Subject: Switching valve for our preparative HPLC systems

We build liquid chromatography systems for purification laboratories. Users want to change between two columns without replumbing. Please design a six-port, two-position valve head for this: one port for the pump, one for the outlet, and two for each column. It will not be used for injection. We need about 500 a year.

The pump keeps running at up to 500 bar during a switch. Its flow must never be blocked, nor run past the columns to the outlet. Passages should be at least 0.6 mm wide in either position, with no more than 10 µl from port to port. All ports take our 10-32 UNF coned fittings on 1/16 inch tube.

The head plugs into our stepper drive, with the valve axis level. The socket is 40 mm across and 20 mm deep. On a 34 mm circle it has a hole for a 3 mm key standing out 7 mm (left, seen from the front), two M3 screws (upper right and lower left) and a reader for a 4 x 2 mm RFID disc (bottom). The coupling takes a 4 mm blade standing out 6 mm, upright at one end of travel. The drive gives 2 N m while turning. It has no limit switches, so the head must end the stroke itself and survive a 3 N m stall.

Please stay within 50 mm across, 70 mm overall length and 600 g, without fittings.

It will see water, salt buffers, methanol, ethanol and acetonitrile at 4 to 60 °C, and about fifty switches a day. A leak must show on the outside and stay out of the drive. Wearing seals should last a year. A technician must then be able to change them from the front with hand tools, with nothing to readjust.

The designer's answer:

## What 500 bar does to a sliding face

A rotary face valve suits one turning drive: a grooved disc turns against a fixed face with six holes. The liquid tries to push the two apart, and in the worst case it creeps over the whole contact area. That area sets the spring load, the friction and the wear, so it must be small.

A 5 mm port circle with 1 mm grooves and a 0.75 mm sealing band outside them gives a land of 7.5 mm. Lifting force: 50 MPa x 44.2 mm² = 2,210 N. I set the springs to 2,750 N, 1.24 times as much.

A 6 mm circle needs an 8.5 mm land and 3.5 kN for the same reserve. A 4 mm circle leaves webs between the grooves no wider than the bore, once the flow is made continuous.

## Bringing six fittings to a 5 mm circle

The ports lean 30° and enter square to a cone. Their 5.5 mm mouths then sit on a circle of about 21 mm, while the bores converge on the land. Each bore is 0.75 mm wide and 4.65 mm long, about six diameters, which a drill can manage.

## Keeping the pump flowing

Three grooves join neighbouring ports. With the pump on 2, the outlet on 5 and the columns on 1-6 and 3-4, a 60° turn changes columns. Plain grooves would block the flow from about 20° to 40° of the stroke.

So the pump's groove gets a tail 13° long at each end, and the outlet's mouth in the fixed face gets the same. The first column is fed from 0 to 33° and the second from 27 to 60°. The tails are 0.4 mm deep, which halves their unswept volume against full depth, to about 0.2 µl each.

| Choice | Taken | Alternative | Why it loses |
|---|---|---|---|
| Port direction | 30° lean | parallel to the axis | mouths touch below an 11 mm circle; a 13.5 mm land lifts with 7.2 kN |
| Outlet tails | in the fixed face | on all three rotor grooves | webs shrink to 0.5 mm, and a 0.75 mm bore bridges them |
| Face load | five disc springs, 8.2 mm long | rigid clamp | PEEK at 3.6 GPa loses the 540 N reserve in about 0.01 mm of wear |
| | | coil spring | even 6 mm wire in four coils is 24 mm solid; the head passes 70 mm |
| Thrust bearing | balls | plain washer | 0.12 x 2,750 N x 9.5 mm = 3.1 N m, above the drive's stall |

## A load that survives service

A rear nut pushes thrust bearing, springs, shaft and rotor seal against the stator. Stator, spacer ring and body meet metal to metal, so screw torque does not alter the spring load. The stack gives about 1,260 N/mm, so the mean reserve lasts for 0.43 mm of wear; at the weakest places I estimate 0.2 mm. Each disc is pressed 0.41 mm of its 0.55 mm, or 75%.

Three M4 screws return the load. Their uneven spacing lets the stator on one way only and puts about 970 N of it on the worst one. Tightening to 2 N m clamps each with about 2.5 kN, so the joint stays shut.

With the stator off, the shaft moves forward 0.7 mm, one turn of the screws, and its flange rests on a lip in the body. The nut stays as set. A new seal 0.05 mm thicker changes the load by only 63 N.

## Turning and stopping

Face friction is 0.12 x 2,750 N x 2.5 mm = 0.83 N m. With the other seals I expect about 1.0 N m, and 1.4 at the peak.

A 3 mm pin in the body stands 3 mm deep in a notch of the shaft's flange. A 3 N m stall at 11.65 mm puts 258 N on it, about 1,500 MPa of contact pressure; first yield is near 1,800 for a shaft aged to a yield of 1,000 MPa, which the model doesn't call for yet.

The rotor seal sits on three pins with 0.1 mm of play. That costs 1° of stroke, or 0.04 mm at the ports.

## Where a leak goes

Liquid passing the land falls into a slot in the stator's rear face and drips at the underside, ahead of the drive. A PTFE sleeve on the shaft, squeezed by an O-ring, guards springs and bearings. A weep hole through the ring empties the sleeve's gland into the same slot.

## Pieces, materials and processes

At 500 a year everything special is cut from bar; no shape here needs a mould or casting.

| Piece | Material | Process and what it asks |
|---|---|---|
| Stator | 316L, DLC | turned, drilled, ferrule seats milled, lapped; raised land, ports square to the cone |
| Stator ring | 316L, DLC | turned, drilled, lapped parallel; plain open shape |
| Body | 303 stainless | turned, drilled from three sides, passivated; room under taps |
| Rotor seal | PEEK | turned, grooved with a ball cutter, lapped; grooves as wide as the cutter |
| Shaft | 17-4PH | turned, milled, aged, passivated; round notch corners |
| Isolation seal | PTFE | turned in one chucking |
| Bearing ring | PEEK | turned in one chucking |
| Loading nut | bronze CuSn12 | bearing face, register, bore and thread in one chucking |
| Centre plug | PEEK | turned, slotted; closes a blind hole in the cone |

PEEK conforms to the hard coated face, so no elastomer is needed in the flow path. Bought: M4 x 20 A4 screws, dowel pins, 25 x 12.2 x 1.5 disc springs, a 51101 thrust bearing, an 18 x 2 FFKM O-ring and the RFID disc. The drive pins are A4, as a leak wets them first.

## Order of assembly

1. Press the locating and stop pins into the body and the drive pins into the shaft.
2. Put the bearing ring in from the front.
3. Stack springs and thrust bearing on the shaft, insert it from the rear and start the nut.
4. From the front add sleeve with O-ring, stator ring, rotor seal and stator; tighten the screws in turn.
5. Set the nut to 2,750 N on a gauge and lock it with threadlocker.
6. Fit plug, key pin and tag. Run in and test.

## Check against the brief

| Target | Verdict |
|---|---|
| 500 bar | to be tested; lift balances the springs at 620 bar on average, but with the rotor 0.1 mm off centre and bedded in by 0.1 mm I estimate opening near 520 |
| Flow never blocked or short-circuited | met in the geometry when new: 6° of overlap, which 0.24 mm of wear would use up, or 0.13 mm with the rotor 0.1 mm off centre; a year's wear must prove smaller, or the tails must be cut deeper; the land between pump and outlet sides narrows to 0.3 mm in passing, and its leakage is to be tested |
| Passage 0.6 mm | met, 0.75 |
| 10 µl | met: bores 4.1, groove 2.1, tails under 0.7; below 7 |
| 10-32 coned ports | met in thread and 40° cone; the cone's mouth is only 2.6 mm wide, to leave room under the tap, so its hold on your ferrules is to be tested |
| Drive interface | met in nominal sizes, but the spigot is drawn at 40 mm and still needs a tolerance that lets it slip into your socket; the key stands 1 mm beyond the blade and enters first. The nut ends only 0.1 mm inside the rear face, so a spring stack over 126 N too strong would push it out. DIN 2093 allows 15%, or 412 N, which takes 0.33 mm: the nut must become 0.3 mm shorter |
| 2 N m to turn | to be tested; 1.4 expected |
| 3 N m stall | met by calculation, 1,500 of 1,800 MPa, once the shaft's ageing is specified |
| 50 mm, 70 mm, 600 g | met: 44 mm, 61.1 mm over the key, about 530 g (body 235, stator 130, shaft 50, ring and nut 60, rest 55) |
| Leak visible, drive dry | path provided; to be tested |
| Seal change from the front, no readjusting | met for the rotor seal; slacken the screws by quarter turns, as the springs follow. Sleeve and O-ring also come out forwards, but need a pick; to be tested |
| A year at fifty switches a day, 4 to 60 °C | to be tested |
| Liquids | the flow meets only 316L, DLC and PEEK; soak test to do. Salty drips can pit the 303 body and must be rinsed off; as no rinse reaches its gland, the body must change to 316L |
| 500 a year | suits bar work |

The seal's life is the main doubt. Dry, the PEEK carries 2,750 N on about 32 mm², or 85 MPa, which is high for unfilled PEEK at 60 °C. The disc is a wear part, but this stays open: before release, its creep must be worked out and, added to the wear, tested against the 0.13 mm that the overlap allows. If it sinks further, it needs a stronger, filled PEEK. Above its limit the face weeps to the drain.

design.py (build123d, millimetres) builds the pieces and their assembly, and ends with product, the parts list, where each made piece names the folder of its shop programs. Its other words: bodies: what moves as one, the first standing still; joins: how the copies of a body hold; joints: a tree, each at 0 in the pose drawn; after: joints that move first; holds_by: the pair that keeps a setting, or hand, or load; stops: copies that meet at the end of a range; order: each copy with the way it comes from, and how far; show: about six seconds of the product at work; stands: false if it is held, hung or bolted down; mounted: what a wall, door or bench holds; comes_out: pulls right out; part_of: the larger machine; yearly: how many are made in a year; spec: the ratings, loads, sizes and flows of such a product.

FILE: design.py
"""Six-port, two-position HPLC valve head: 500 bar, 0.75 mm bore, break-free, for column selection; it is no injector.

The pump is on port 2 and the outlet on port 5; one column lies between 1 and 6, the other between 3 and 4.
Every piece has the valve's axis as its z, pointing to the front; angles are as seen from the front.
"""
from math import ceil, cos, radians, sin, tan

from build123d import *


VALVE_D = 44
EDGE = 0.3  # broken edges

RIM_T = 9.5
NECK_D, STATOR_T = 42, 11.3  # the neck is the floor of the groove behind the rim
RIM_EDGE = 0.15  # small, as the counterbores come close to the rim
CONE_TOP_D, CONE_H = 15, 3.3
LAND_D, LAND_H = 7.5, 0.7  # lapped sealing land
LAND_CROWN = 0.008  # pressed into the rotor seal, it shares the load between the land's rim and the webs between the grooves
DRAIN_W, DRAIN_DEPTH, DRAIN_FROM = 2, 0.8, 7  # leads leaks out at the underside

# Ports: 10-32 UNF coned, for 1/16 inch tube with nut and ferrule
PORTS, PORT_TILT = 6, 30
PORT_THREAD, PORT_PITCH, PORT_CORE, PORT_MOUTH = 4.83, 0.794, 4.1, 5.5
PORT_THREAD_L, PORT_CORE_L = 5.5, 6.7  # the thread ends 2.5 above the seat's tip, so that a nut drives even a short ferrule home
SEAT_D, SEAT_ANGLE = 2.6, 40
PILOT_D, PILOT_FLOOR = 1.65, 11.1  # the tube's pocket
BORE = 0.75
PORT_CIRCLE = 5  # where the bores end on the land

# Plug of the centre hole, which is blind and sees no liquid
PLUG_D, PLUG_PLAY = 5.3, 0.1
SLOT_W, SLOT_DEPTH = 1, 1
PLUG_HEAD, PLUG_THREAD, PLUG_PITCH, PLUG_THREAD_L, RELIEF_D, RELIEF_W = 2, 4, 0.7, 4, 3.1, 1.1
CENTRE_CORE, CENTRE_TAPPED, CENTRE_DRILLED = 3.3, 8.2, 10.3  # from the top of the cone

# Stator screws, ISO 14579 M4 x 20; their uneven spacing lets the stator on one way only
SCREW_CIRCLE, SCREW_ANGLES = 35.8, (90, 205, 335)
SCREW_D, SCREW_PITCH = 4, 0.7
SCREW_L = 20
SCREW_HEAD_D, SCREW_HEAD_H = 7, 4
LOBE_OUT, LOBE_IN, LOBE_R, FLUTE_R, SOCKET_MOUTH, SOCKET_DEPTH, SOCKET_POINT = 3.95, 2.85, 0.4, 0.7, 4.2, 1.8, 0.6  # T20
COUNTERBORE_D, CLEAR_D = 7.4, 4.5
TAP_CORE, TAP_DEPTH, TAP_DRILLED = 3.3, 11.5, 13.5

# Dowels that locate the stator, key the body and stop the shaft
DOWEL_D, DOWEL_L, DOWEL_SUNK = 3, 12, 5  # pressed home in their blind holes
DOWEL_ANGLES = (0, 180)  # on the screw circle
DOWEL_SOCKET_DEPTH = 4.5  # in the stator
DOWEL_SLOT_L = 3.5  # the stator's second socket is a slot, which takes up the pins' spacing
PRESS, SLIP = 0.02, 0.03  # reamed under and over a pin's size
REAM_STOCK, REAM_SHORT = 0.2, 0.5  # the drill before a reamer is this much smaller, and goes this much deeper

# Stator ring
RING_T = 3
RING_BORE, RING_DOWEL_D = 16.8, 3.1
WEEP_D, WEEP_R = 1.5, 10.4  # empties the gland's mouth into the stator's drain

COLLAR_L = 16.5
SPIGOT_D, SPIGOT_L = 40, 20
BEVEL = 2.5  # lead-in at the top of the spigot
GLAND_D, LIP_D, LIP_T, CHAMBER_D = 21.2, 17, 1.5, 27
GLAND_LEAD, GLAND_LEAD_ANGLE = 0.7, 30  # lets the O-ring in
REAR_CIRCLE, KEY_ANGLE, TAG_ANGLE = 34, 180, 270
MOUNT_ANGLES, MOUNT_D, MOUNT_PITCH = (45, 225), 3, 0.5  # tapped in the rear face
MOUNT_CORE, MOUNT_TAPPED, MOUNT_DRILLED = 2.5, 6, 7.5
TAG_D, TAG_T, TAG_PLAY, TAG_POCKET = 4, 2, 0.1, 2.3
STOP_ANGLE, STOP_INSET = 270, 1  # the stop pin is pressed in flush with the collar

# Rotor seal: three grooves run from port to port
STROKE = 360 / PORTS
ROTOR_D, ROTOR_T, ROTOR_CHAMFER = 16, 2.5, 0.5  # the rear chamfer clears the sleeve and takes a screwdriver
GROOVE_W, GROOVE_DEPTH = 1, 0.75
GROOVE_ANGLES = (30, 150, 270)  # joining ports 5-6, 1-2 and 3-4
PIN_D, PIN_L, PIN_SUNK, PIN_PLAY = 2.5, 6, 4, 0.1  # pressed home in the shaft
PIN_CIRCLE, PIN_ANGLES = 11.5, (90, 200, 330)  # well clear of the land's rim, and uneven, so the seal fits one way round

# Make before break: the pump's groove in the rotor and the outlet's mouth in the stator have shallow tails at both ends.
# In mid-stroke both columns flow side by side (1-2-3 and 4-5-6). Every web is 1 or more, wider than a bore,
# so the pump's side is never open to the outlet's
TAIL_ARC, TAIL_DEPTH = 13, 0.4
PUMP_GROOVE, OUTLET_ANGLE = GROOVE_ANGLES[1], 0

# Shaft, with what seals and guides it
HEAD_D, STEM_D, RUN_PLAY = 16, 12, 0.04
FLANGE_D, FLANGE_T = 26, 3.5
FLOAT = 0.7  # the springs move the shaft this far when the stator is off
NOTCH_FLOOR_R, NOTCH_CORNER = 8.3, 1.5  # it leaves the first spring a whole seat, and the stop pin a straight flank
BLADE_W, BLADE_L, BLADE_LEAD = 4, 6, 0.8  # the key pin is longer, and enters the drive first
SEAL_BORE, SEAL_D, SEAL_T, CORD = 15.9, 18, 2.5, 2  # the PTFE sleeve is tight on the head, and an O-ring, squeezed 20%, keeps it so
SEAL_LEAD, SEAL_LEAD_ANGLE, SEAL_BLEND, SEAL_EDGE = 0.6, 20, 0.5, 0.2  # the O-ring slides on over this rounded lead-in
GUIDE_T, GUIDE_PLAY, END_PLAY = 2.8, 0.05, 0.2  # the bearing ring is shut in between lip and sleeve

# Disc springs in series, from an inner edge on the flange to an outer edge on the bearing. The nut is set to the load, on a gauge.
# The land's mean pressure equals the liquid's at 620 bar; at 1260 N/mm the stack may lose 0.43 before that falls to 500
SPRINGS, SPRING_OD, SPRING_ID, SPRING_T = 5, 25, 12.2, 1.5
SPRING_FREE, SPRING_SQUEEZE, SPRING_LOAD = 2.05, 0.41, 2750

# Thrust ball bearing 51101, and the M28 x 1 nut that sets the load
THRUST_OD, THRUST_H, THRUST_CLEAR_D, BALL_D, BALLS = 26, 9, 13, 4.762, 11
NUT_D, NUT_PITCH, NUT_L, NUT_CHAMFER, NUT_THREAD_DEPTH = 28, 1, 8, 0.5, 5.8
REGISTER_L, NUT_RELIEF_D, NUT_RELIEF_W = 2, 26.6, 1.5  # the register centres the nut in the chamber
SPANNER_CIRCLE, SPANNER_D, SPANNER_DEPTH, SPANNER_HOLES = 20, 3.1, 4, 2

# How far the pieces are pulled off when the rotor seal is changed
STATOR_PULL, RING_PULL, SEAL_PULL = 10, 8, 5

CONE_BASE_D = CONE_TOP_D + 2 * CONE_H / tan(radians(PORT_TILT))
CROWN_R = LAND_D**2 / (8 * LAND_CROWN)
SEAT_END = PORT_CORE_L + (SEAT_D - PILOT_D) / 2 / tan(radians(SEAT_ANGLE / 2))
PIN_OUT, DOWEL_OUT = PIN_L - PIN_SUNK, DOWEL_L - DOWEL_SUNK
PLUG_L = PLUG_HEAD + RELIEF_W + PLUG_THREAD_L
REGISTER_D, NUT_NOSE = CHAMBER_D - RUN_PLAY, REGISTER_L + NUT_RELIEF_W
SPRING_H = SPRING_FREE - SPRING_SQUEEZE
RACE_R = (STEM_D + THRUST_OD) / 4
GLAND_L = SEAL_T + END_PLAY + GUIDE_T
GLAND_MOUTH = GLAND_D + 2 * GLAND_LEAD * tan(radians(GLAND_LEAD_ANGLE))
SEAL_NOSE = SEAL_D - 2 * SEAL_LEAD * tan(radians(SEAL_LEAD_ANGLE))
BODY_L = COLLAR_L + SPIGOT_L

# Depths behind the stator's face
LAND_AT = STATOR_T + LAND_H
CROWN_AT = LAND_AT + LAND_CROWN
BODY_AT = STATOR_T + RING_T
SHAFT_AT = LAND_AT + ROTOR_T
FLANGE_AT = BODY_AT + GLAND_L + LIP_T + FLOAT
STOP_AT = FLANGE_AT + STOP_INSET
SPRINGS_AT = FLANGE_AT + FLANGE_T
NUT_AT = SPRINGS_AT + SPRINGS * SPRING_H + THRUST_H
REAR_AT = BODY_AT + BODY_L
HEAD_L = FLANGE_AT - SHAFT_AT
SHAFT_L = REAR_AT + BLADE_L - SHAFT_AT

# A port's axis runs from its opening on the land to its mouth in the cone
PORT_L = ((CONE_BASE_D - PORT_CIRCLE) / 2 * tan(radians(PORT_TILT)) + LAND_AT) * cos(radians(PORT_TILT))
PORT_MOUTHS = [Rot(0, 0, k * STROKE) * Pos(PORT_CIRCLE / 2, 0, -LAND_AT) * Rot(0, PORT_TILT, 0) * Pos(0, 0, PORT_L) for k in range(PORTS)]
DOWN = (Align.CENTER, Align.CENTER, Align.MAX)
UP = (Align.CENTER, Align.CENTER, Align.MIN)


def on_circle(d, angles, z=0):
    return [(d / 2 * cos(radians(a)), d / 2 * sin(radians(a)), z) for a in angles]


def turned(*corners):
    """A round body from the (diameter, z) corners of its section."""
    with BuildPart(mode=Mode.PRIVATE) as body:
        with BuildSketch(Plane.XZ):
            Polygon(*[(d / 2, z) for d, z in corners], align=None)
        revolve(axis=Axis.Z)
    return body.part


def rims(part, d):
    """The round edges of that diameter, from the rear to the front."""
    return part.edges().filter_by(GeomType.CIRCLE).filter_by(lambda e: abs(2 * e.radius - d) < 0.001).sort_by(Axis.Z)


def port():
    """Thread, ferrule seat, tube pilot and bore, down from the mouth at z = 0."""
    return turned((0, 1), (PORT_MOUTH, 1), (PORT_MOUTH, 0), (PORT_THREAD, (PORT_THREAD - PORT_MOUTH) / 2), (PORT_THREAD, -PORT_THREAD_L),
                  (PORT_CORE, -PORT_THREAD_L), (PORT_CORE, -PORT_CORE_L), (SEAT_D, -PORT_CORE_L), (PILOT_D, -SEAT_END),
                  (PILOT_D, -PILOT_FLOOR), (BORE, -PILOT_FLOOR), (BORE, -PORT_L - BORE), (0, -PORT_L - BORE))


def groove(middle, arc, depth):
    """What a ball cutter takes out of the face at z = 0, along an arc of the port circle."""
    ends = on_circle(PORT_CIRCLE, (0, arc))
    with BuildPart(mode=Mode.PRIVATE) as cut:
        with BuildSketch(Plane.XZ):
            with Locations((PORT_CIRCLE / 2, GROOVE_W / 2)):
                SlotCenterToCenter(GROOVE_W, GROOVE_W, rotation=90)
        revolve(axis=Axis.Z, revolution_arc=arc)
        with Locations(*ends):
            Cylinder(GROOVE_W / 2, GROOVE_W, align=UP)
            Sphere(GROOVE_W / 2)
    return Location((0, 0, GROOVE_W / 2 - depth), (0, 0, middle - arc / 2)) * cut.part


def make_stator():
    with BuildPart() as stator:
        add(turned((0, CONE_H), (CONE_TOP_D, CONE_H), (CONE_BASE_D, 0), (VALVE_D, 0), (VALVE_D, -RIM_T), (NECK_D, -RIM_T),
                   (NECK_D, -STATOR_T), (LAND_D + 2 * LAND_H, -STATOR_T), (LAND_D - 2 * LAND_CROWN, -CROWN_AT), (0, -CROWN_AT)))
        chamfer(rims(stator, VALVE_D), RIM_EDGE)
        with Locations((0, 0, CROWN_R - CROWN_AT)):
            Sphere(CROWN_R, mode=Mode.INTERSECT)
        with Locations(Location((0, 0, -LAND_AT), (180, 0, 0))):
            add(groove(OUTLET_ANGLE, 2 * TAIL_ARC, TAIL_DEPTH), mode=Mode.SUBTRACT)
        with Locations(*PORT_MOUTHS):
            add(port(), mode=Mode.SUBTRACT)
        with Locations((0, 0, CONE_H)):
            CounterBoreHole(PLUG_THREAD / 2, (PLUG_D + PLUG_PLAY) / 2, PLUG_HEAD, CENTRE_TAPPED)
            Hole(CENTRE_CORE / 2, CENTRE_DRILLED)
        with Locations(*on_circle(SCREW_CIRCLE, SCREW_ANGLES)):
            CounterBoreHole(CLEAR_D / 2, COUNTERBORE_D / 2, SCREW_HEAD_H)
        hole, slot = on_circle(SCREW_CIRCLE, DOWEL_ANGLES)
        with BuildSketch(Plane.XY.offset(-STATOR_T)):
            with Locations(hole):
                Circle((DOWEL_D + SLIP) / 2)
            with Locations(slot):
                SlotOverall(DOWEL_SLOT_L, DOWEL_D + SLIP)
        extrude(amount=DOWEL_SOCKET_DEPTH, mode=Mode.SUBTRACT)
        with BuildSketch(Plane.XY.offset(-STATOR_T)):
            SlotArc(Edge.make_line((0, -DRAIN_FROM), (0, -VALVE_D / 2)), DRAIN_W)
        extrude(amount=DRAIN_DEPTH, mode=Mode.SUBTRACT)
    return stator.part


def make_centre_plug():
    relief_end = PLUG_HEAD + RELIEF_W
    with BuildPart() as plug:
        add(turned((0, 0), (PLUG_D, 0), (PLUG_D, -PLUG_HEAD), (RELIEF_D, -PLUG_HEAD), (RELIEF_D, -relief_end),
                   (PLUG_THREAD, -relief_end), (PLUG_THREAD, -PLUG_L), (0, -PLUG_L)))
        chamfer(rims(plug, PLUG_THREAD)[0], (PLUG_THREAD - RELIEF_D) / 2)
        Box(SLOT_W, 2 * PLUG_D, SLOT_DEPTH, align=DOWN, mode=Mode.SUBTRACT)
    return plug.part


def make_stator_ring():
    with BuildPart() as ring:
        Cylinder(VALVE_D / 2, RING_T, align=DOWN)
        chamfer(rims(ring, VALVE_D), RIM_EDGE)
        Hole(RING_BORE / 2)
        with Locations(*on_circle(SCREW_CIRCLE, SCREW_ANGLES)):
            Hole(CLEAR_D / 2)
        with Locations(*on_circle(SCREW_CIRCLE, DOWEL_ANGLES)):
            Hole(RING_DOWEL_D / 2)
        with Locations((0, -WEEP_R)):
            Hole(WEEP_D / 2)
    return ring.part


def make_body():
    lip_end, thread_end = GLAND_L + LIP_T, BODY_L - NUT_THREAD_DEPTH
    with BuildPart() as body:
        add(turned((GLAND_MOUTH, 0), (VALVE_D, 0), (VALVE_D, -COLLAR_L), (SPIGOT_D, -COLLAR_L), (SPIGOT_D, -BODY_L),
                   (NUT_D, -BODY_L), (NUT_D, -thread_end), (CHAMBER_D, -thread_end), (CHAMBER_D, -lip_end),
                   (LIP_D, -lip_end), (LIP_D, -GLAND_L), (GLAND_D, -GLAND_L), (GLAND_D, -GLAND_LEAD)))
        chamfer([*rims(body, VALVE_D), rims(body, SPIGOT_D)[0], rims(body, NUT_D)[0]], EDGE)
        with Locations(Location((0, SPIGOT_D / 2, -BODY_L), (45, 0, 0))):
            Box(SPIGOT_D, 2 * BEVEL * sin(radians(45)), 2 * BEVEL * sin(radians(45)), mode=Mode.SUBTRACT)
        with Locations(*on_circle(SCREW_CIRCLE, SCREW_ANGLES)):
            CounterBoreHole(TAP_CORE / 2, SCREW_D / 2, TAP_DEPTH, TAP_DRILLED)
        with Locations(*on_circle(SCREW_CIRCLE, DOWEL_ANGLES), *on_circle(REAR_CIRCLE, [KEY_ANGLE], -BODY_L)):
            Hole((DOWEL_D - PRESS) / 2, DOWEL_SUNK)
        with Locations(*on_circle(REAR_CIRCLE, MOUNT_ANGLES, -BODY_L)):
            Hole(MOUNT_D / 2, MOUNT_TAPPED)
            Hole(MOUNT_CORE / 2, MOUNT_DRILLED)
        chamfer(rims(body, MOUNT_D).group_by(Axis.Z)[0], EDGE)
        with Locations(*on_circle(REAR_CIRCLE, [TAG_ANGLE], -BODY_L)):
            Hole((TAG_D + TAG_PLAY) / 2, TAG_POCKET)
        with Locations(Pos(0, 0, BODY_AT - STOP_AT) * Rot(0, 0, STOP_ANGLE) * Rot(0, 90, 0)):
            Cylinder((DOWEL_D - PRESS) / 2, VALVE_D, align=UP, mode=Mode.SUBTRACT)
    return body.part


def make_rotor_seal():
    with BuildPart() as rotor:
        Cylinder(ROTOR_D / 2, ROTOR_T, align=DOWN)
        chamfer(rims(rotor, ROTOR_D)[-1], EDGE)
        chamfer(rims(rotor, ROTOR_D)[0], ROTOR_CHAMFER)
        add([groove(a, STROKE, GROOVE_DEPTH) for a in GROOVE_ANGLES], mode=Mode.SUBTRACT)
        add(groove(PUMP_GROOVE, STROKE + 2 * TAIL_ARC, TAIL_DEPTH), mode=Mode.SUBTRACT)
        with Locations(*on_circle(PIN_CIRCLE, PIN_ANGLES)):
            Hole((PIN_D + PIN_PLAY) / 2)
    return rotor.part


def stop_notch():
    """The room that the stop pin sweeps in the shaft's flange over one stroke."""
    apex = -DOWEL_D / 2 / sin(radians(STROKE / 2))
    with BuildSketch(mode=Mode.PRIVATE) as notch:
        Polygon((apex, 0), *[(apex + x, y) for x, y, _ in on_circle(2 * FLANGE_D, (-STROKE / 2, STROKE / 2))], align=None)
        Circle(NOTCH_FLOOR_R, mode=Mode.SUBTRACT)
        fillet(notch.vertices().filter_by(lambda v: abs(Vector(v).length - NOTCH_FLOOR_R) < 0.001 and abs(v.Y) > 1), NOTCH_CORNER)
    return Rot(0, 0, STOP_ANGLE - STROKE / 2) * notch.sketch


def make_shaft():
    head, stem, shoulder = HEAD_D - RUN_PLAY, STEM_D - RUN_PLAY, HEAD_L + FLANGE_T
    with BuildPart() as shaft:
        add(turned((0, 0), (head, 0), (head, -HEAD_L), (FLANGE_D, -HEAD_L), (FLANGE_D, -shoulder), (stem, -shoulder), (stem, -SHAFT_L), (0, -SHAFT_L)))
        chamfer([rims(shaft, head)[-1], rims(shaft, stem)[0]], EDGE)
        with BuildSketch(Plane.XY.offset(-HEAD_L)):
            add(stop_notch())
        extrude(amount=-FLANGE_T, mode=Mode.SUBTRACT)
        with Locations(*on_circle(PIN_CIRCLE, PIN_ANGLES)):
            Hole((PIN_D - PRESS) / 2, PIN_SUNK)
        with BuildSketch(Plane.XZ.shift_origin((0, 0, -SHAFT_L))):  # the blade's flats, with their lead-ins
            Polygon((BLADE_W / 2 - BLADE_LEAD, 0), (STEM_D, 0), (STEM_D, BLADE_L), (BLADE_W / 2, BLADE_L), (BLADE_W / 2, BLADE_LEAD), align=None)
            mirror(about=Plane.YZ)
        extrude(amount=STEM_D, both=True, mode=Mode.SUBTRACT)
    return shaft.part


def make_isolation_seal():
    with BuildPart() as seal:
        add(turned((SEAL_BORE, 0), (SEAL_NOSE, 0), (SEAL_D, -SEAL_LEAD), (SEAL_D, -SEAL_T), (SEAL_BORE, -SEAL_T)))
        fillet(rims(seal, SEAL_D)[-1], SEAL_BLEND)
        fillet(rims(seal, SEAL_NOSE), SEAL_EDGE)
    return seal.part


def make_o_ring():
    with BuildPart() as ring:  # round as bought, though its gland flattens it
        Torus((SEAL_D + CORD) / 2, CORD / 2)
    return ring.part


def make_bearing_ring():
    with BuildPart() as ring:
        Cylinder((GLAND_D - GUIDE_PLAY) / 2, GUIDE_T, align=DOWN)
        Hole(HEAD_D / 2)
        chamfer(ring.edges().filter_by(GeomType.CIRCLE).group_by(Axis.Z)[0], EDGE)
    return ring.part


def make_loading_nut():
    with BuildPart() as nut:  # its bore is the shaft's rear bearing
        add(turned((0, 0), (REGISTER_D, 0), (REGISTER_D, -REGISTER_L), (NUT_RELIEF_D, -REGISTER_L), (NUT_RELIEF_D, -NUT_NOSE),
                   (NUT_D, -NUT_NOSE), (NUT_D, -NUT_L), (0, -NUT_L)))
        chamfer(rims(nut, NUT_D), NUT_CHAMFER)
        Hole(STEM_D / 2)
        chamfer([rims(nut, STEM_D)[-1], rims(nut, REGISTER_D)[-1]], EDGE)
        with Locations((0, 0, -NUT_L)), PolarLocations(SPANNER_CIRCLE / 2, SPANNER_HOLES):
            Hole(SPANNER_D / 2, SPANNER_DEPTH)
    return nut.part


def make_stator_screw():
    with BuildPart() as screw:
        Cylinder(SCREW_HEAD_D / 2, SCREW_HEAD_H, align=UP)
        fillet(rims(screw, SCREW_HEAD_D)[-1], EDGE)
        Cylinder(SCREW_D / 2, SCREW_L, align=DOWN)
        chamfer(rims(screw, SCREW_D)[0], SCREW_PITCH / 2)
        with BuildSketch(Plane.XY.offset(SCREW_HEAD_H)):  # six-lobe socket
            Circle(LOBE_OUT / 2 - LOBE_R)
            with PolarLocations(LOBE_IN / 2 + FLUTE_R, 6):
                Circle(FLUTE_R, mode=Mode.SUBTRACT)
            with PolarLocations(LOBE_OUT / 2 - LOBE_R, 6, 30):
                Circle(LOBE_R)
        extrude(amount=-SOCKET_DEPTH, mode=Mode.SUBTRACT)
        with Locations((0, 0, SCREW_HEAD_H)):
            Cone(LOBE_IN / 2, SOCKET_MOUTH / 2, EDGE, align=DOWN, mode=Mode.SUBTRACT)
        with Locations((0, 0, SCREW_HEAD_H - SOCKET_DEPTH)):
            Cone(0, LOBE_IN / 2 - 0.05, SOCKET_POINT, align=DOWN, mode=Mode.SUBTRACT)
    return screw.part


def make_pin(d, length):
    with BuildPart() as pin:
        Cylinder(d / 2, length, align=UP)
        chamfer(rims(pin, d), d / 10)
    return pin.part


def make_disc_spring():
    rise = SPRING_H - SPRING_T  # as fitted
    return turned((SPRING_OD, 0), (SPRING_OD, SPRING_T), (SPRING_ID, SPRING_H), (SPRING_ID, rise))


def thrust_washer(bore, outside):
    with BuildPart() as washer:
        Cylinder(outside / 2, (THRUST_H - 0.55 * BALL_D) / 2, align=UP)
        Hole(bore / 2)
        fillet(washer.edges().filter_by(GeomType.CIRCLE).group_by(Axis.Z)[0], EDGE)
        with Locations((0, 0, THRUST_H / 2 + 0.02 * BALL_D - 0.02)):
            Torus(RACE_R, 0.52 * BALL_D, mode=Mode.SUBTRACT)  # raceway
    return washer.part


def make_thrust_housing_washer():
    return thrust_washer(THRUST_CLEAR_D, THRUST_OD)


def make_thrust_shaft_washer():
    return Location((0, 0, THRUST_H), (180, 0, 0)) * thrust_washer(STEM_D, THRUST_OD - 0.2)


def make_thrust_balls():
    with BuildPart() as balls:
        Cylinder(RACE_R + 0.58 * BALL_D, 0.35 * BALL_D)  # cage
        Hole(RACE_R - 0.58 * BALL_D)
        with PolarLocations(RACE_R, BALLS):
            Sphere(BALL_D / 2)
    return Pos(0, 0, THRUST_H / 2) * balls.part


def make_tag():
    with BuildPart() as tag:
        Cylinder(TAG_D / 2, TAG_T, align=UP)
    return tag.part


def at(depth, circle=0, angle=0):
    """A place in the valve, which lies on its side with the ports to the front."""
    return Location((0, depth, VALVE_D / 2), (90, 0, 0)) * Pos(*on_circle(circle, [angle])[0])


if __name__ == "__main__":
    screw, dowel, pin, spring = make_stator_screw(), make_pin(DOWEL_D, DOWEL_L), make_pin(PIN_D, PIN_L), make_disc_spring()
    assembly = Compound(children=[
        at(BODY_AT) * make_body(),  # Body-1
        at(STATOR_T) * make_stator_ring(),  # Stator ring-1
        at(0) * make_stator(),  # Stator-1
        at(-CONE_H) * make_centre_plug(),  # Centre plug-1
        *[at(SCREW_HEAD_H, SCREW_CIRCLE, a) * screw for a in SCREW_ANGLES],  # Stator screw
        *[at(BODY_AT + DOWEL_SUNK, SCREW_CIRCLE, a) * dowel for a in DOWEL_ANGLES],  # Locating pin
        at(LAND_AT) * make_rotor_seal(),  # Rotor seal-1
        *[at(SHAFT_AT + PIN_SUNK, PIN_CIRCLE, a) * pin for a in PIN_ANGLES],  # Drive pin
        at(SHAFT_AT) * make_shaft(),  # Shaft-1
        at(BODY_AT) * make_isolation_seal(),  # Isolation seal-1
        at(BODY_AT + SEAL_T / 2) * make_o_ring(),  # O-ring-1
        at(BODY_AT + SEAL_T + END_PLAY) * make_bearing_ring(),  # Bearing ring-1
        at(STOP_AT) * Rot(0, 0, STOP_ANGLE) * Rot(0, 90, 0) * Pos(0, 0, VALVE_D / 2 - DOWEL_L) * dowel,  # Stop pin-1
        *[at(SPRINGS_AT + (k + 1 - k % 2) * SPRING_H) * Rot(180 * (k % 2), 0, 0) * spring for k in range(SPRINGS)],  # Disc spring
        at(NUT_AT) * make_thrust_shaft_washer(),  # Thrust ball bearing shaft washer-1
        at(NUT_AT) * make_thrust_balls(),  # Thrust ball bearing balls-1
        at(NUT_AT) * make_thrust_housing_washer(),  # Thrust ball bearing housing washer-1
        at(NUT_AT) * make_loading_nut(),  # Loading nut-1
        at(REAR_AT - DOWEL_SUNK, REAR_CIRCLE, KEY_ANGLE) * Rot(180, 0, 0) * dowel,  # Key pin-1
        at(REAR_AT - TAG_POCKET + TAG_T, REAR_CIRCLE, TAG_ANGLE) * make_tag(),  # RFID tag-1
    ])


def point(place):
    return [round(v, 3) for v in place.position]


def thread(male, d, pitch, place, length):
    return {"male": male, "d": d, "pitch": pitch, "from": point(place), "to": point(place * Pos(0, 0, -length))}


def in_port(number, depth):
    """A point on a port's axis; the ports count anticlockwise, with 5 on the right."""
    return point(at(0) * PORT_MOUTHS[(number - 5) % PORTS] * Pos(0, 0, -depth))


FRONT, REAR = [0, -1, 0], [0, 1, 0]
DOWEL = {"bought": f"dowel pin ISO 8734 {DOWEL_D} m6 x {DOWEL_L}, C1 hardened stainless", "material": "stainless steel 420", "finish": "ground steel"}
THRUST = {"bought": "thrust ball bearing 51101, 12 x 26 x 9", "material": "stainless steel 440C", "finish": "ground steel"}
DISCS = [f"Disc spring-{k + 1}" for k in range(SPRINGS)]
PINS = [f"Drive pin-{k + 1}" for k in range(len(PIN_ANGLES))]
SCREWS = [f"Stator screw-{k + 1}" for k in range(len(SCREW_ANGLES))]
UNDONE = {f"screw {k + 1}": 360 * ceil((SCREW_HEAD_H + SCREW_L - BODY_AT) / SCREW_PITCH) for k in range(len(SCREWS))}
BEARING = ["Thrust ball bearing shaft washer-1", "Thrust ball bearing balls-1", "Thrust ball bearing housing washer-1"]
COLLAR, BLADE, SCREW_HEAD = point(at(BODY_AT + COLLAR_L / 2)), point(at(REAR_AT + BLADE_L / 2)), point(at(0, SCREW_CIRCLE, SCREW_ANGLES[0]))
UNLOADED, OUT = 360 * FLOAT / SCREW_PITCH, UNDONE["screw 1"]
SEAL_FRICTION = [["Rotor seal-1", "Stator-1"], ["Isolation seal-1", "Shaft-1"], *DISCS, "grease"]


def act(name, joint, grip, place, by, curve, source="worked"):
    return {"act": name, "joint": joint, "from": curve[0][0], "to": curve[-1][0], "grip": grip, "at": place, "hold": "Body-1",
            "by": by, "curve": curve, "source": source}


def with_mate(name, mate, by, curve, source, **hands):
    return {"act": name, "mate": mate, **hands, "by": by, "curve": curve, "source": source}


# Switching takes the springs' load at a mean radius of 2.5 with a friction of 0.12, and the drag of seal and bearings.
ACTS = [
    with_mate("lift", "bench", ["weight"], [[0, 0], [1, 5.2], [50, 5.2]], "worked", grip="Body-1", at=COLLAR),
    with_mate("push into drive", "valve drive", ["spigot in the drive's socket", "the drive's sprung coupling"],
              [[0, 0], [1, 2], [14, 2], [15, 8], [SPIGOT_L, 15]], "guessed", grip="Body-1", at=COLLAR),
    with_mate("fitting nut", "10-32 fitting", ["thread friction", "ferrule wedging in its seat"],
              [[0, 5], [1620, 10], [1710, 150], [1800, 550]], "usual values", hold="Body-1", at=in_port(5, 0)),
    act("switch", "switch", "Shaft-1", BLADE, SEAL_FRICTION, [[0, 0], [1, 1250], [3, 1000], [STROKE - 1, 1000], [STROKE, 1400]]),
    act("switch back", "switch", "Shaft-1", BLADE, SEAL_FRICTION, [[STROKE, 0], [STROKE - 1, 1250], [STROKE - 3, 1000], [1, 1000], [0, 1400]]),
    with_mate("fitting nut undo", "10-32 fitting", ["thread friction", "ferrule wedged in its seat"],
              [[0, 0], [5, 350], [90, 60], [180, 10], [1800, 5]], "usual values", hold="Body-1", at=in_port(5, 0)),
    act("undo stator screw", "screw 1", SCREWS[0], SCREW_HEAD, [[SCREWS[0], "Body-1"], *DISCS, "thread friction"],
        [[0, 0], [3, 1600], [30, 550], [UNLOADED, 370], [UNLOADED + 20, 10], [OUT, 5]]),
    act("pull stator off", "stator", "Stator-1", point(at(RIM_T / 2)), [["Stator-1", "Locating pin-1"], "wet film on the land"],
        [[0, 0], [0.1, 4], [0.5, 1], [DOWEL_OUT - RING_T - EDGE, 1], [DOWEL_OUT - RING_T, 0], [STATOR_PULL, 0]], "guessed"),
    act("pull stator ring off", "ring", "Stator ring-1", point(at(BODY_AT - RING_T / 2)), [["Stator ring-1", "Locating pin-1"], "wet film on the body"],
        [[0, 0], [0.1, 2], [0.5, 0.3], [DOWEL_OUT - EDGE, 0.3], [DOWEL_OUT, 0], [RING_PULL, 0]], "guessed"),
    act("lever rotor seal off", "seal", "Rotor seal-1", point(at(LAND_AT, ROTOR_D, 0)), [["Rotor seal-1", PINS[0]], "wet film on the head"],
        [[0, 0], [0.1, 5], [0.5, 1.5], [PIN_OUT - 0.2, 1], [PIN_OUT, 0], [SEAL_PULL, 0]], "guessed"),
    act("fit rotor seal", "seal", "Rotor seal-1", point(at(LAND_AT)), [["Rotor seal-1", PINS[0]], "pins rubbing in their holes"],
        [[SEAL_PULL, 0], [PIN_OUT, 0], [PIN_OUT - 0.2, 1], [0.1, 1.5], [0, 5]], "guessed"),
    act("tighten stator screw", "screw 1", SCREWS[0], SCREW_HEAD, [[SCREWS[0], "Body-1"], *DISCS, "thread friction"],
        [[OUT, 5], [UNLOADED + 20, 10], [UNLOADED, 490], [30, 730], [0, 2000]]),
]

product = {
    "name": "Six-port, two-position HPLC valve head",
    "yearly": 500,
    "pieces": {
        "Body": {"folder": "body", "material": "stainless steel 303", "finish": "stainless steel",
                 "threads": [thread(False, NUT_D, NUT_PITCH, Pos(0, 0, NUT_THREAD_DEPTH - BODY_L), NUT_THREAD_DEPTH)]},
        "Stator ring": {"folder": "stator_ring", "material": "stainless steel 316L", "finish": "black dlc"},
        "Stator": {"folder": "stator", "material": "stainless steel 316L", "finish": "black dlc",
                   "threads": [thread(False, PORT_THREAD, PORT_PITCH, m, PORT_THREAD_L) for m in PORT_MOUTHS]
                   + [thread(False, PLUG_THREAD, PLUG_PITCH, Pos(0, 0, CONE_H - PLUG_HEAD), CENTRE_TAPPED - PLUG_HEAD)]},
        "Centre plug": {"folder": "centre_plug", "material": "PEEK", "finish": "black plastic",
                        "threads": [thread(True, PLUG_THREAD, PLUG_PITCH, Pos(0, 0, -PLUG_HEAD - RELIEF_W), PLUG_THREAD_L)]},
        "Rotor seal": {"folder": "rotor_seal", "material": "PEEK", "finish": "#c9b48f plastic"},
        "Shaft": {"folder": "shaft", "material": "stainless steel 17-4PH", "finish": "stainless steel"},
        "Isolation seal": {"folder": "isolation_seal", "material": "PTFE", "finish": "white plastic"},
        "Bearing ring": {"folder": "bearing_ring", "material": "PEEK", "finish": "#c9b48f plastic"},
        "Loading nut": {"folder": "loading_nut", "material": "bronze CuSn12", "finish": "bronze",
                        "threads": [thread(True, NUT_D, NUT_PITCH, Pos(0, 0, -NUT_NOSE), NUT_L - NUT_NOSE)]},
        "Stator screw": {"bought": "six-lobe socket cap screw ISO 14579 M4x20, A4-80", "material": "stainless steel 316", "finish": "stainless steel",
                         "threads": [thread(True, SCREW_D, SCREW_PITCH, Pos(), SCREW_L)]},
        "Locating pin": DOWEL, "Stop pin": DOWEL, "Key pin": DOWEL,
        "Drive pin": {**DOWEL, "bought": f"dowel pin ISO 2338 {PIN_D} m6 x {PIN_L}, A4", "material": "stainless steel 316"},
        "Disc spring": {"bought": f"disc spring 25 x 12.2 x 1.5, DIN 2093 series A, {SPRING_FREE} free, {SPRING_LOAD} N as fitted", "material": "stainless spring steel 17-7PH", "finish": "stainless steel", "grams": 4.4},
        "Thrust ball bearing shaft washer": THRUST, "Thrust ball bearing balls": THRUST, "Thrust ball bearing housing washer": THRUST,
        "O-ring": {"bought": f"ORING {SEAL_D}x{CORD}", "material": "rubber FFKM", "finish": "black rubber"},
        "RFID tag": {"bought": "passive on-metal RFID tag, 4 x 2", "material": "epoxy", "finish": "black plastic", "grams": 0.1},
    },
    "bodies": {"housing": ["Body-1"], "rotor": ["Shaft-1", *PINS, *DISCS, BEARING[0]], "cage": [BEARING[1]],
               "seal": ["Rotor seal-1"], "ring": ["Stator ring-1"], "stator": ["Stator-1", "Centre plug-1"], **{name: [copy] for name, copy in zip(UNDONE, SCREWS)}},
    "joins": [*[[p, "Shaft-1", "press"] for p in PINS],
              *[[p, "Body-1", "press"] for p in ("Locating pin-1", "Locating pin-2", "Stop pin-1", "Key pin-1")],
              ["RFID tag-1", "Body-1", "glue"],
              ["Loading nut-1", "Body-1", "glue"]],  # a thread, with threadlocker on it once the maker has set the load
    "joints": [{"name": "switch", "type": "hinge", "on": "housing", "moves": "rotor", "at": point(at(LAND_AT)), "axis": FRONT, "range": [0, STROKE],
                "holds_by": ["Rotor seal-1", "Stator-1"]},
               {"name": "cage", "type": "hinge", "on": "housing", "moves": "cage", "at": point(at(NUT_AT)), "axis": FRONT},  # the balls drive it at half the shaft's speed
               *[{"name": name, "type": "screw", "on": "housing", "moves": name, "at": point(at(BODY_AT, SCREW_CIRCLE, a)), "axis": FRONT,
                  "pitch": SCREW_PITCH, "range": [0, UNDONE[name]], "comes_out": True} for name, a in zip(UNDONE, SCREW_ANGLES)],
               {"name": "stator", "type": "slide", "on": "housing", "moves": "stator", "at": point(at(STATOR_T)), "axis": FRONT,
                "range": [0, STATOR_PULL], "after": UNDONE, "comes_out": True},
               {"name": "ring", "type": "slide", "on": "housing", "moves": "ring", "at": point(at(BODY_AT)), "axis": FRONT,
                "range": [0, RING_PULL], "after": {**UNDONE, "stator": STATOR_PULL}, "comes_out": True},
               {"name": "seal", "type": "slide", "on": "rotor", "moves": "seal", "at": point(at(LAND_AT)), "axis": FRONT,
                "range": [0, SEAL_PULL], "after": {**UNDONE, "stator": STATOR_PULL, "ring": RING_PULL}, "comes_out": True}],
    "stops": [{"joint": "switch", "at": a, "between": ["Shaft-1", "Stop pin-1"]} for a in (0, STROKE)],
    "order": [{"put": ["Body-1"]},
              {"put": ["Locating pin-1", "Locating pin-2"], "from": FRONT, "travel": 10},
              {"put": ["Stop pin-1"], "from": [0, 0, -1], "travel": 15},
              {"put": ["Bearing ring-1"], "from": FRONT, "travel": 15},
              {"group": "spindle", "steps": [{"put": ["Shaft-1"]}, {"put": PINS, "from": FRONT, "travel": 10},
                                             *[{"put": [d], "from": REAR, "travel": 40} for d in DISCS], {"put": BEARING, "from": REAR, "travel": 40}]},
              {"put": ["@spindle"], "from": REAR, "travel": 45},
              {"put": ["Loading nut-1"], "from": REAR, "travel": 20},  # only started here, and set once the stator is on
              {"group": "gland seal", "steps": [{"put": ["Isolation seal-1"]}, {"put": ["O-ring-1"], "from": FRONT, "travel": 10}]},
              {"put": ["@gland seal"], "from": FRONT, "travel": 15},
              {"put": ["Stator ring-1"], "from": FRONT, "travel": 15},
              {"put": ["Rotor seal-1"], "from": FRONT, "travel": 15},
              {"put": ["Stator-1"], "from": FRONT, "travel": 15},
              {"put": SCREWS, "from": FRONT, "travel": 30},
              {"put": ["Centre plug-1"], "from": FRONT, "travel": 15},
              {"put": ["Key pin-1", "RFID tag-1"], "from": REAR, "travel": 15}],
    "show": [{"move": {"switch": a, "cage": a / 2}, "seconds": 1.5} for a in (STROKE, 0)] * 2,
    "stands": False, "mounted": ["Body-1"], "part_of": "HPLC valve drive",
    "spec": {
        "bar": 500, "range_c": [4, 60], "grams": 530,
        "loads": [{"in": "Stator-1", "bar": 500}, {"on": "Stator-1", "newtons": SPRING_LOAD, "way": FRONT, "at": point(at(LAND_AT))},
                  {"joint": "switch", "newton_metres": 3}],  # the drive, stalled against a stop
        "acts": ACTS,
        "mates": [["Stator-1", "10-32 port"]],
        "wetted": ["Stator-1", "Rotor seal-1"], "meets": ["water", "ethanol", "methanol", "acetonitrile"],
        "flows": [{"of": "water", "bar": 500, "in": in_port(n, 9), "out": in_port(n + 1, 9), "bore": BORE,
                   "open": {"switch": 0 if n % 2 else STROKE}, "shut": {"switch": STROKE if n % 2 else 0}} for n in range(1, PORTS + 1)]
        + [{"of": "water", "bar": 500, "in": in_port(n, 9), "out": in_port(m, 9), "bore": BORE,  # in mid-stroke the pump's side is shut off from the outlet's
            "open": {"switch": angle}, "shut": {"switch": STROKE / 2}} for n, m, angle in ((1, 6, STROKE), (3, 4, 0))],
    },
}
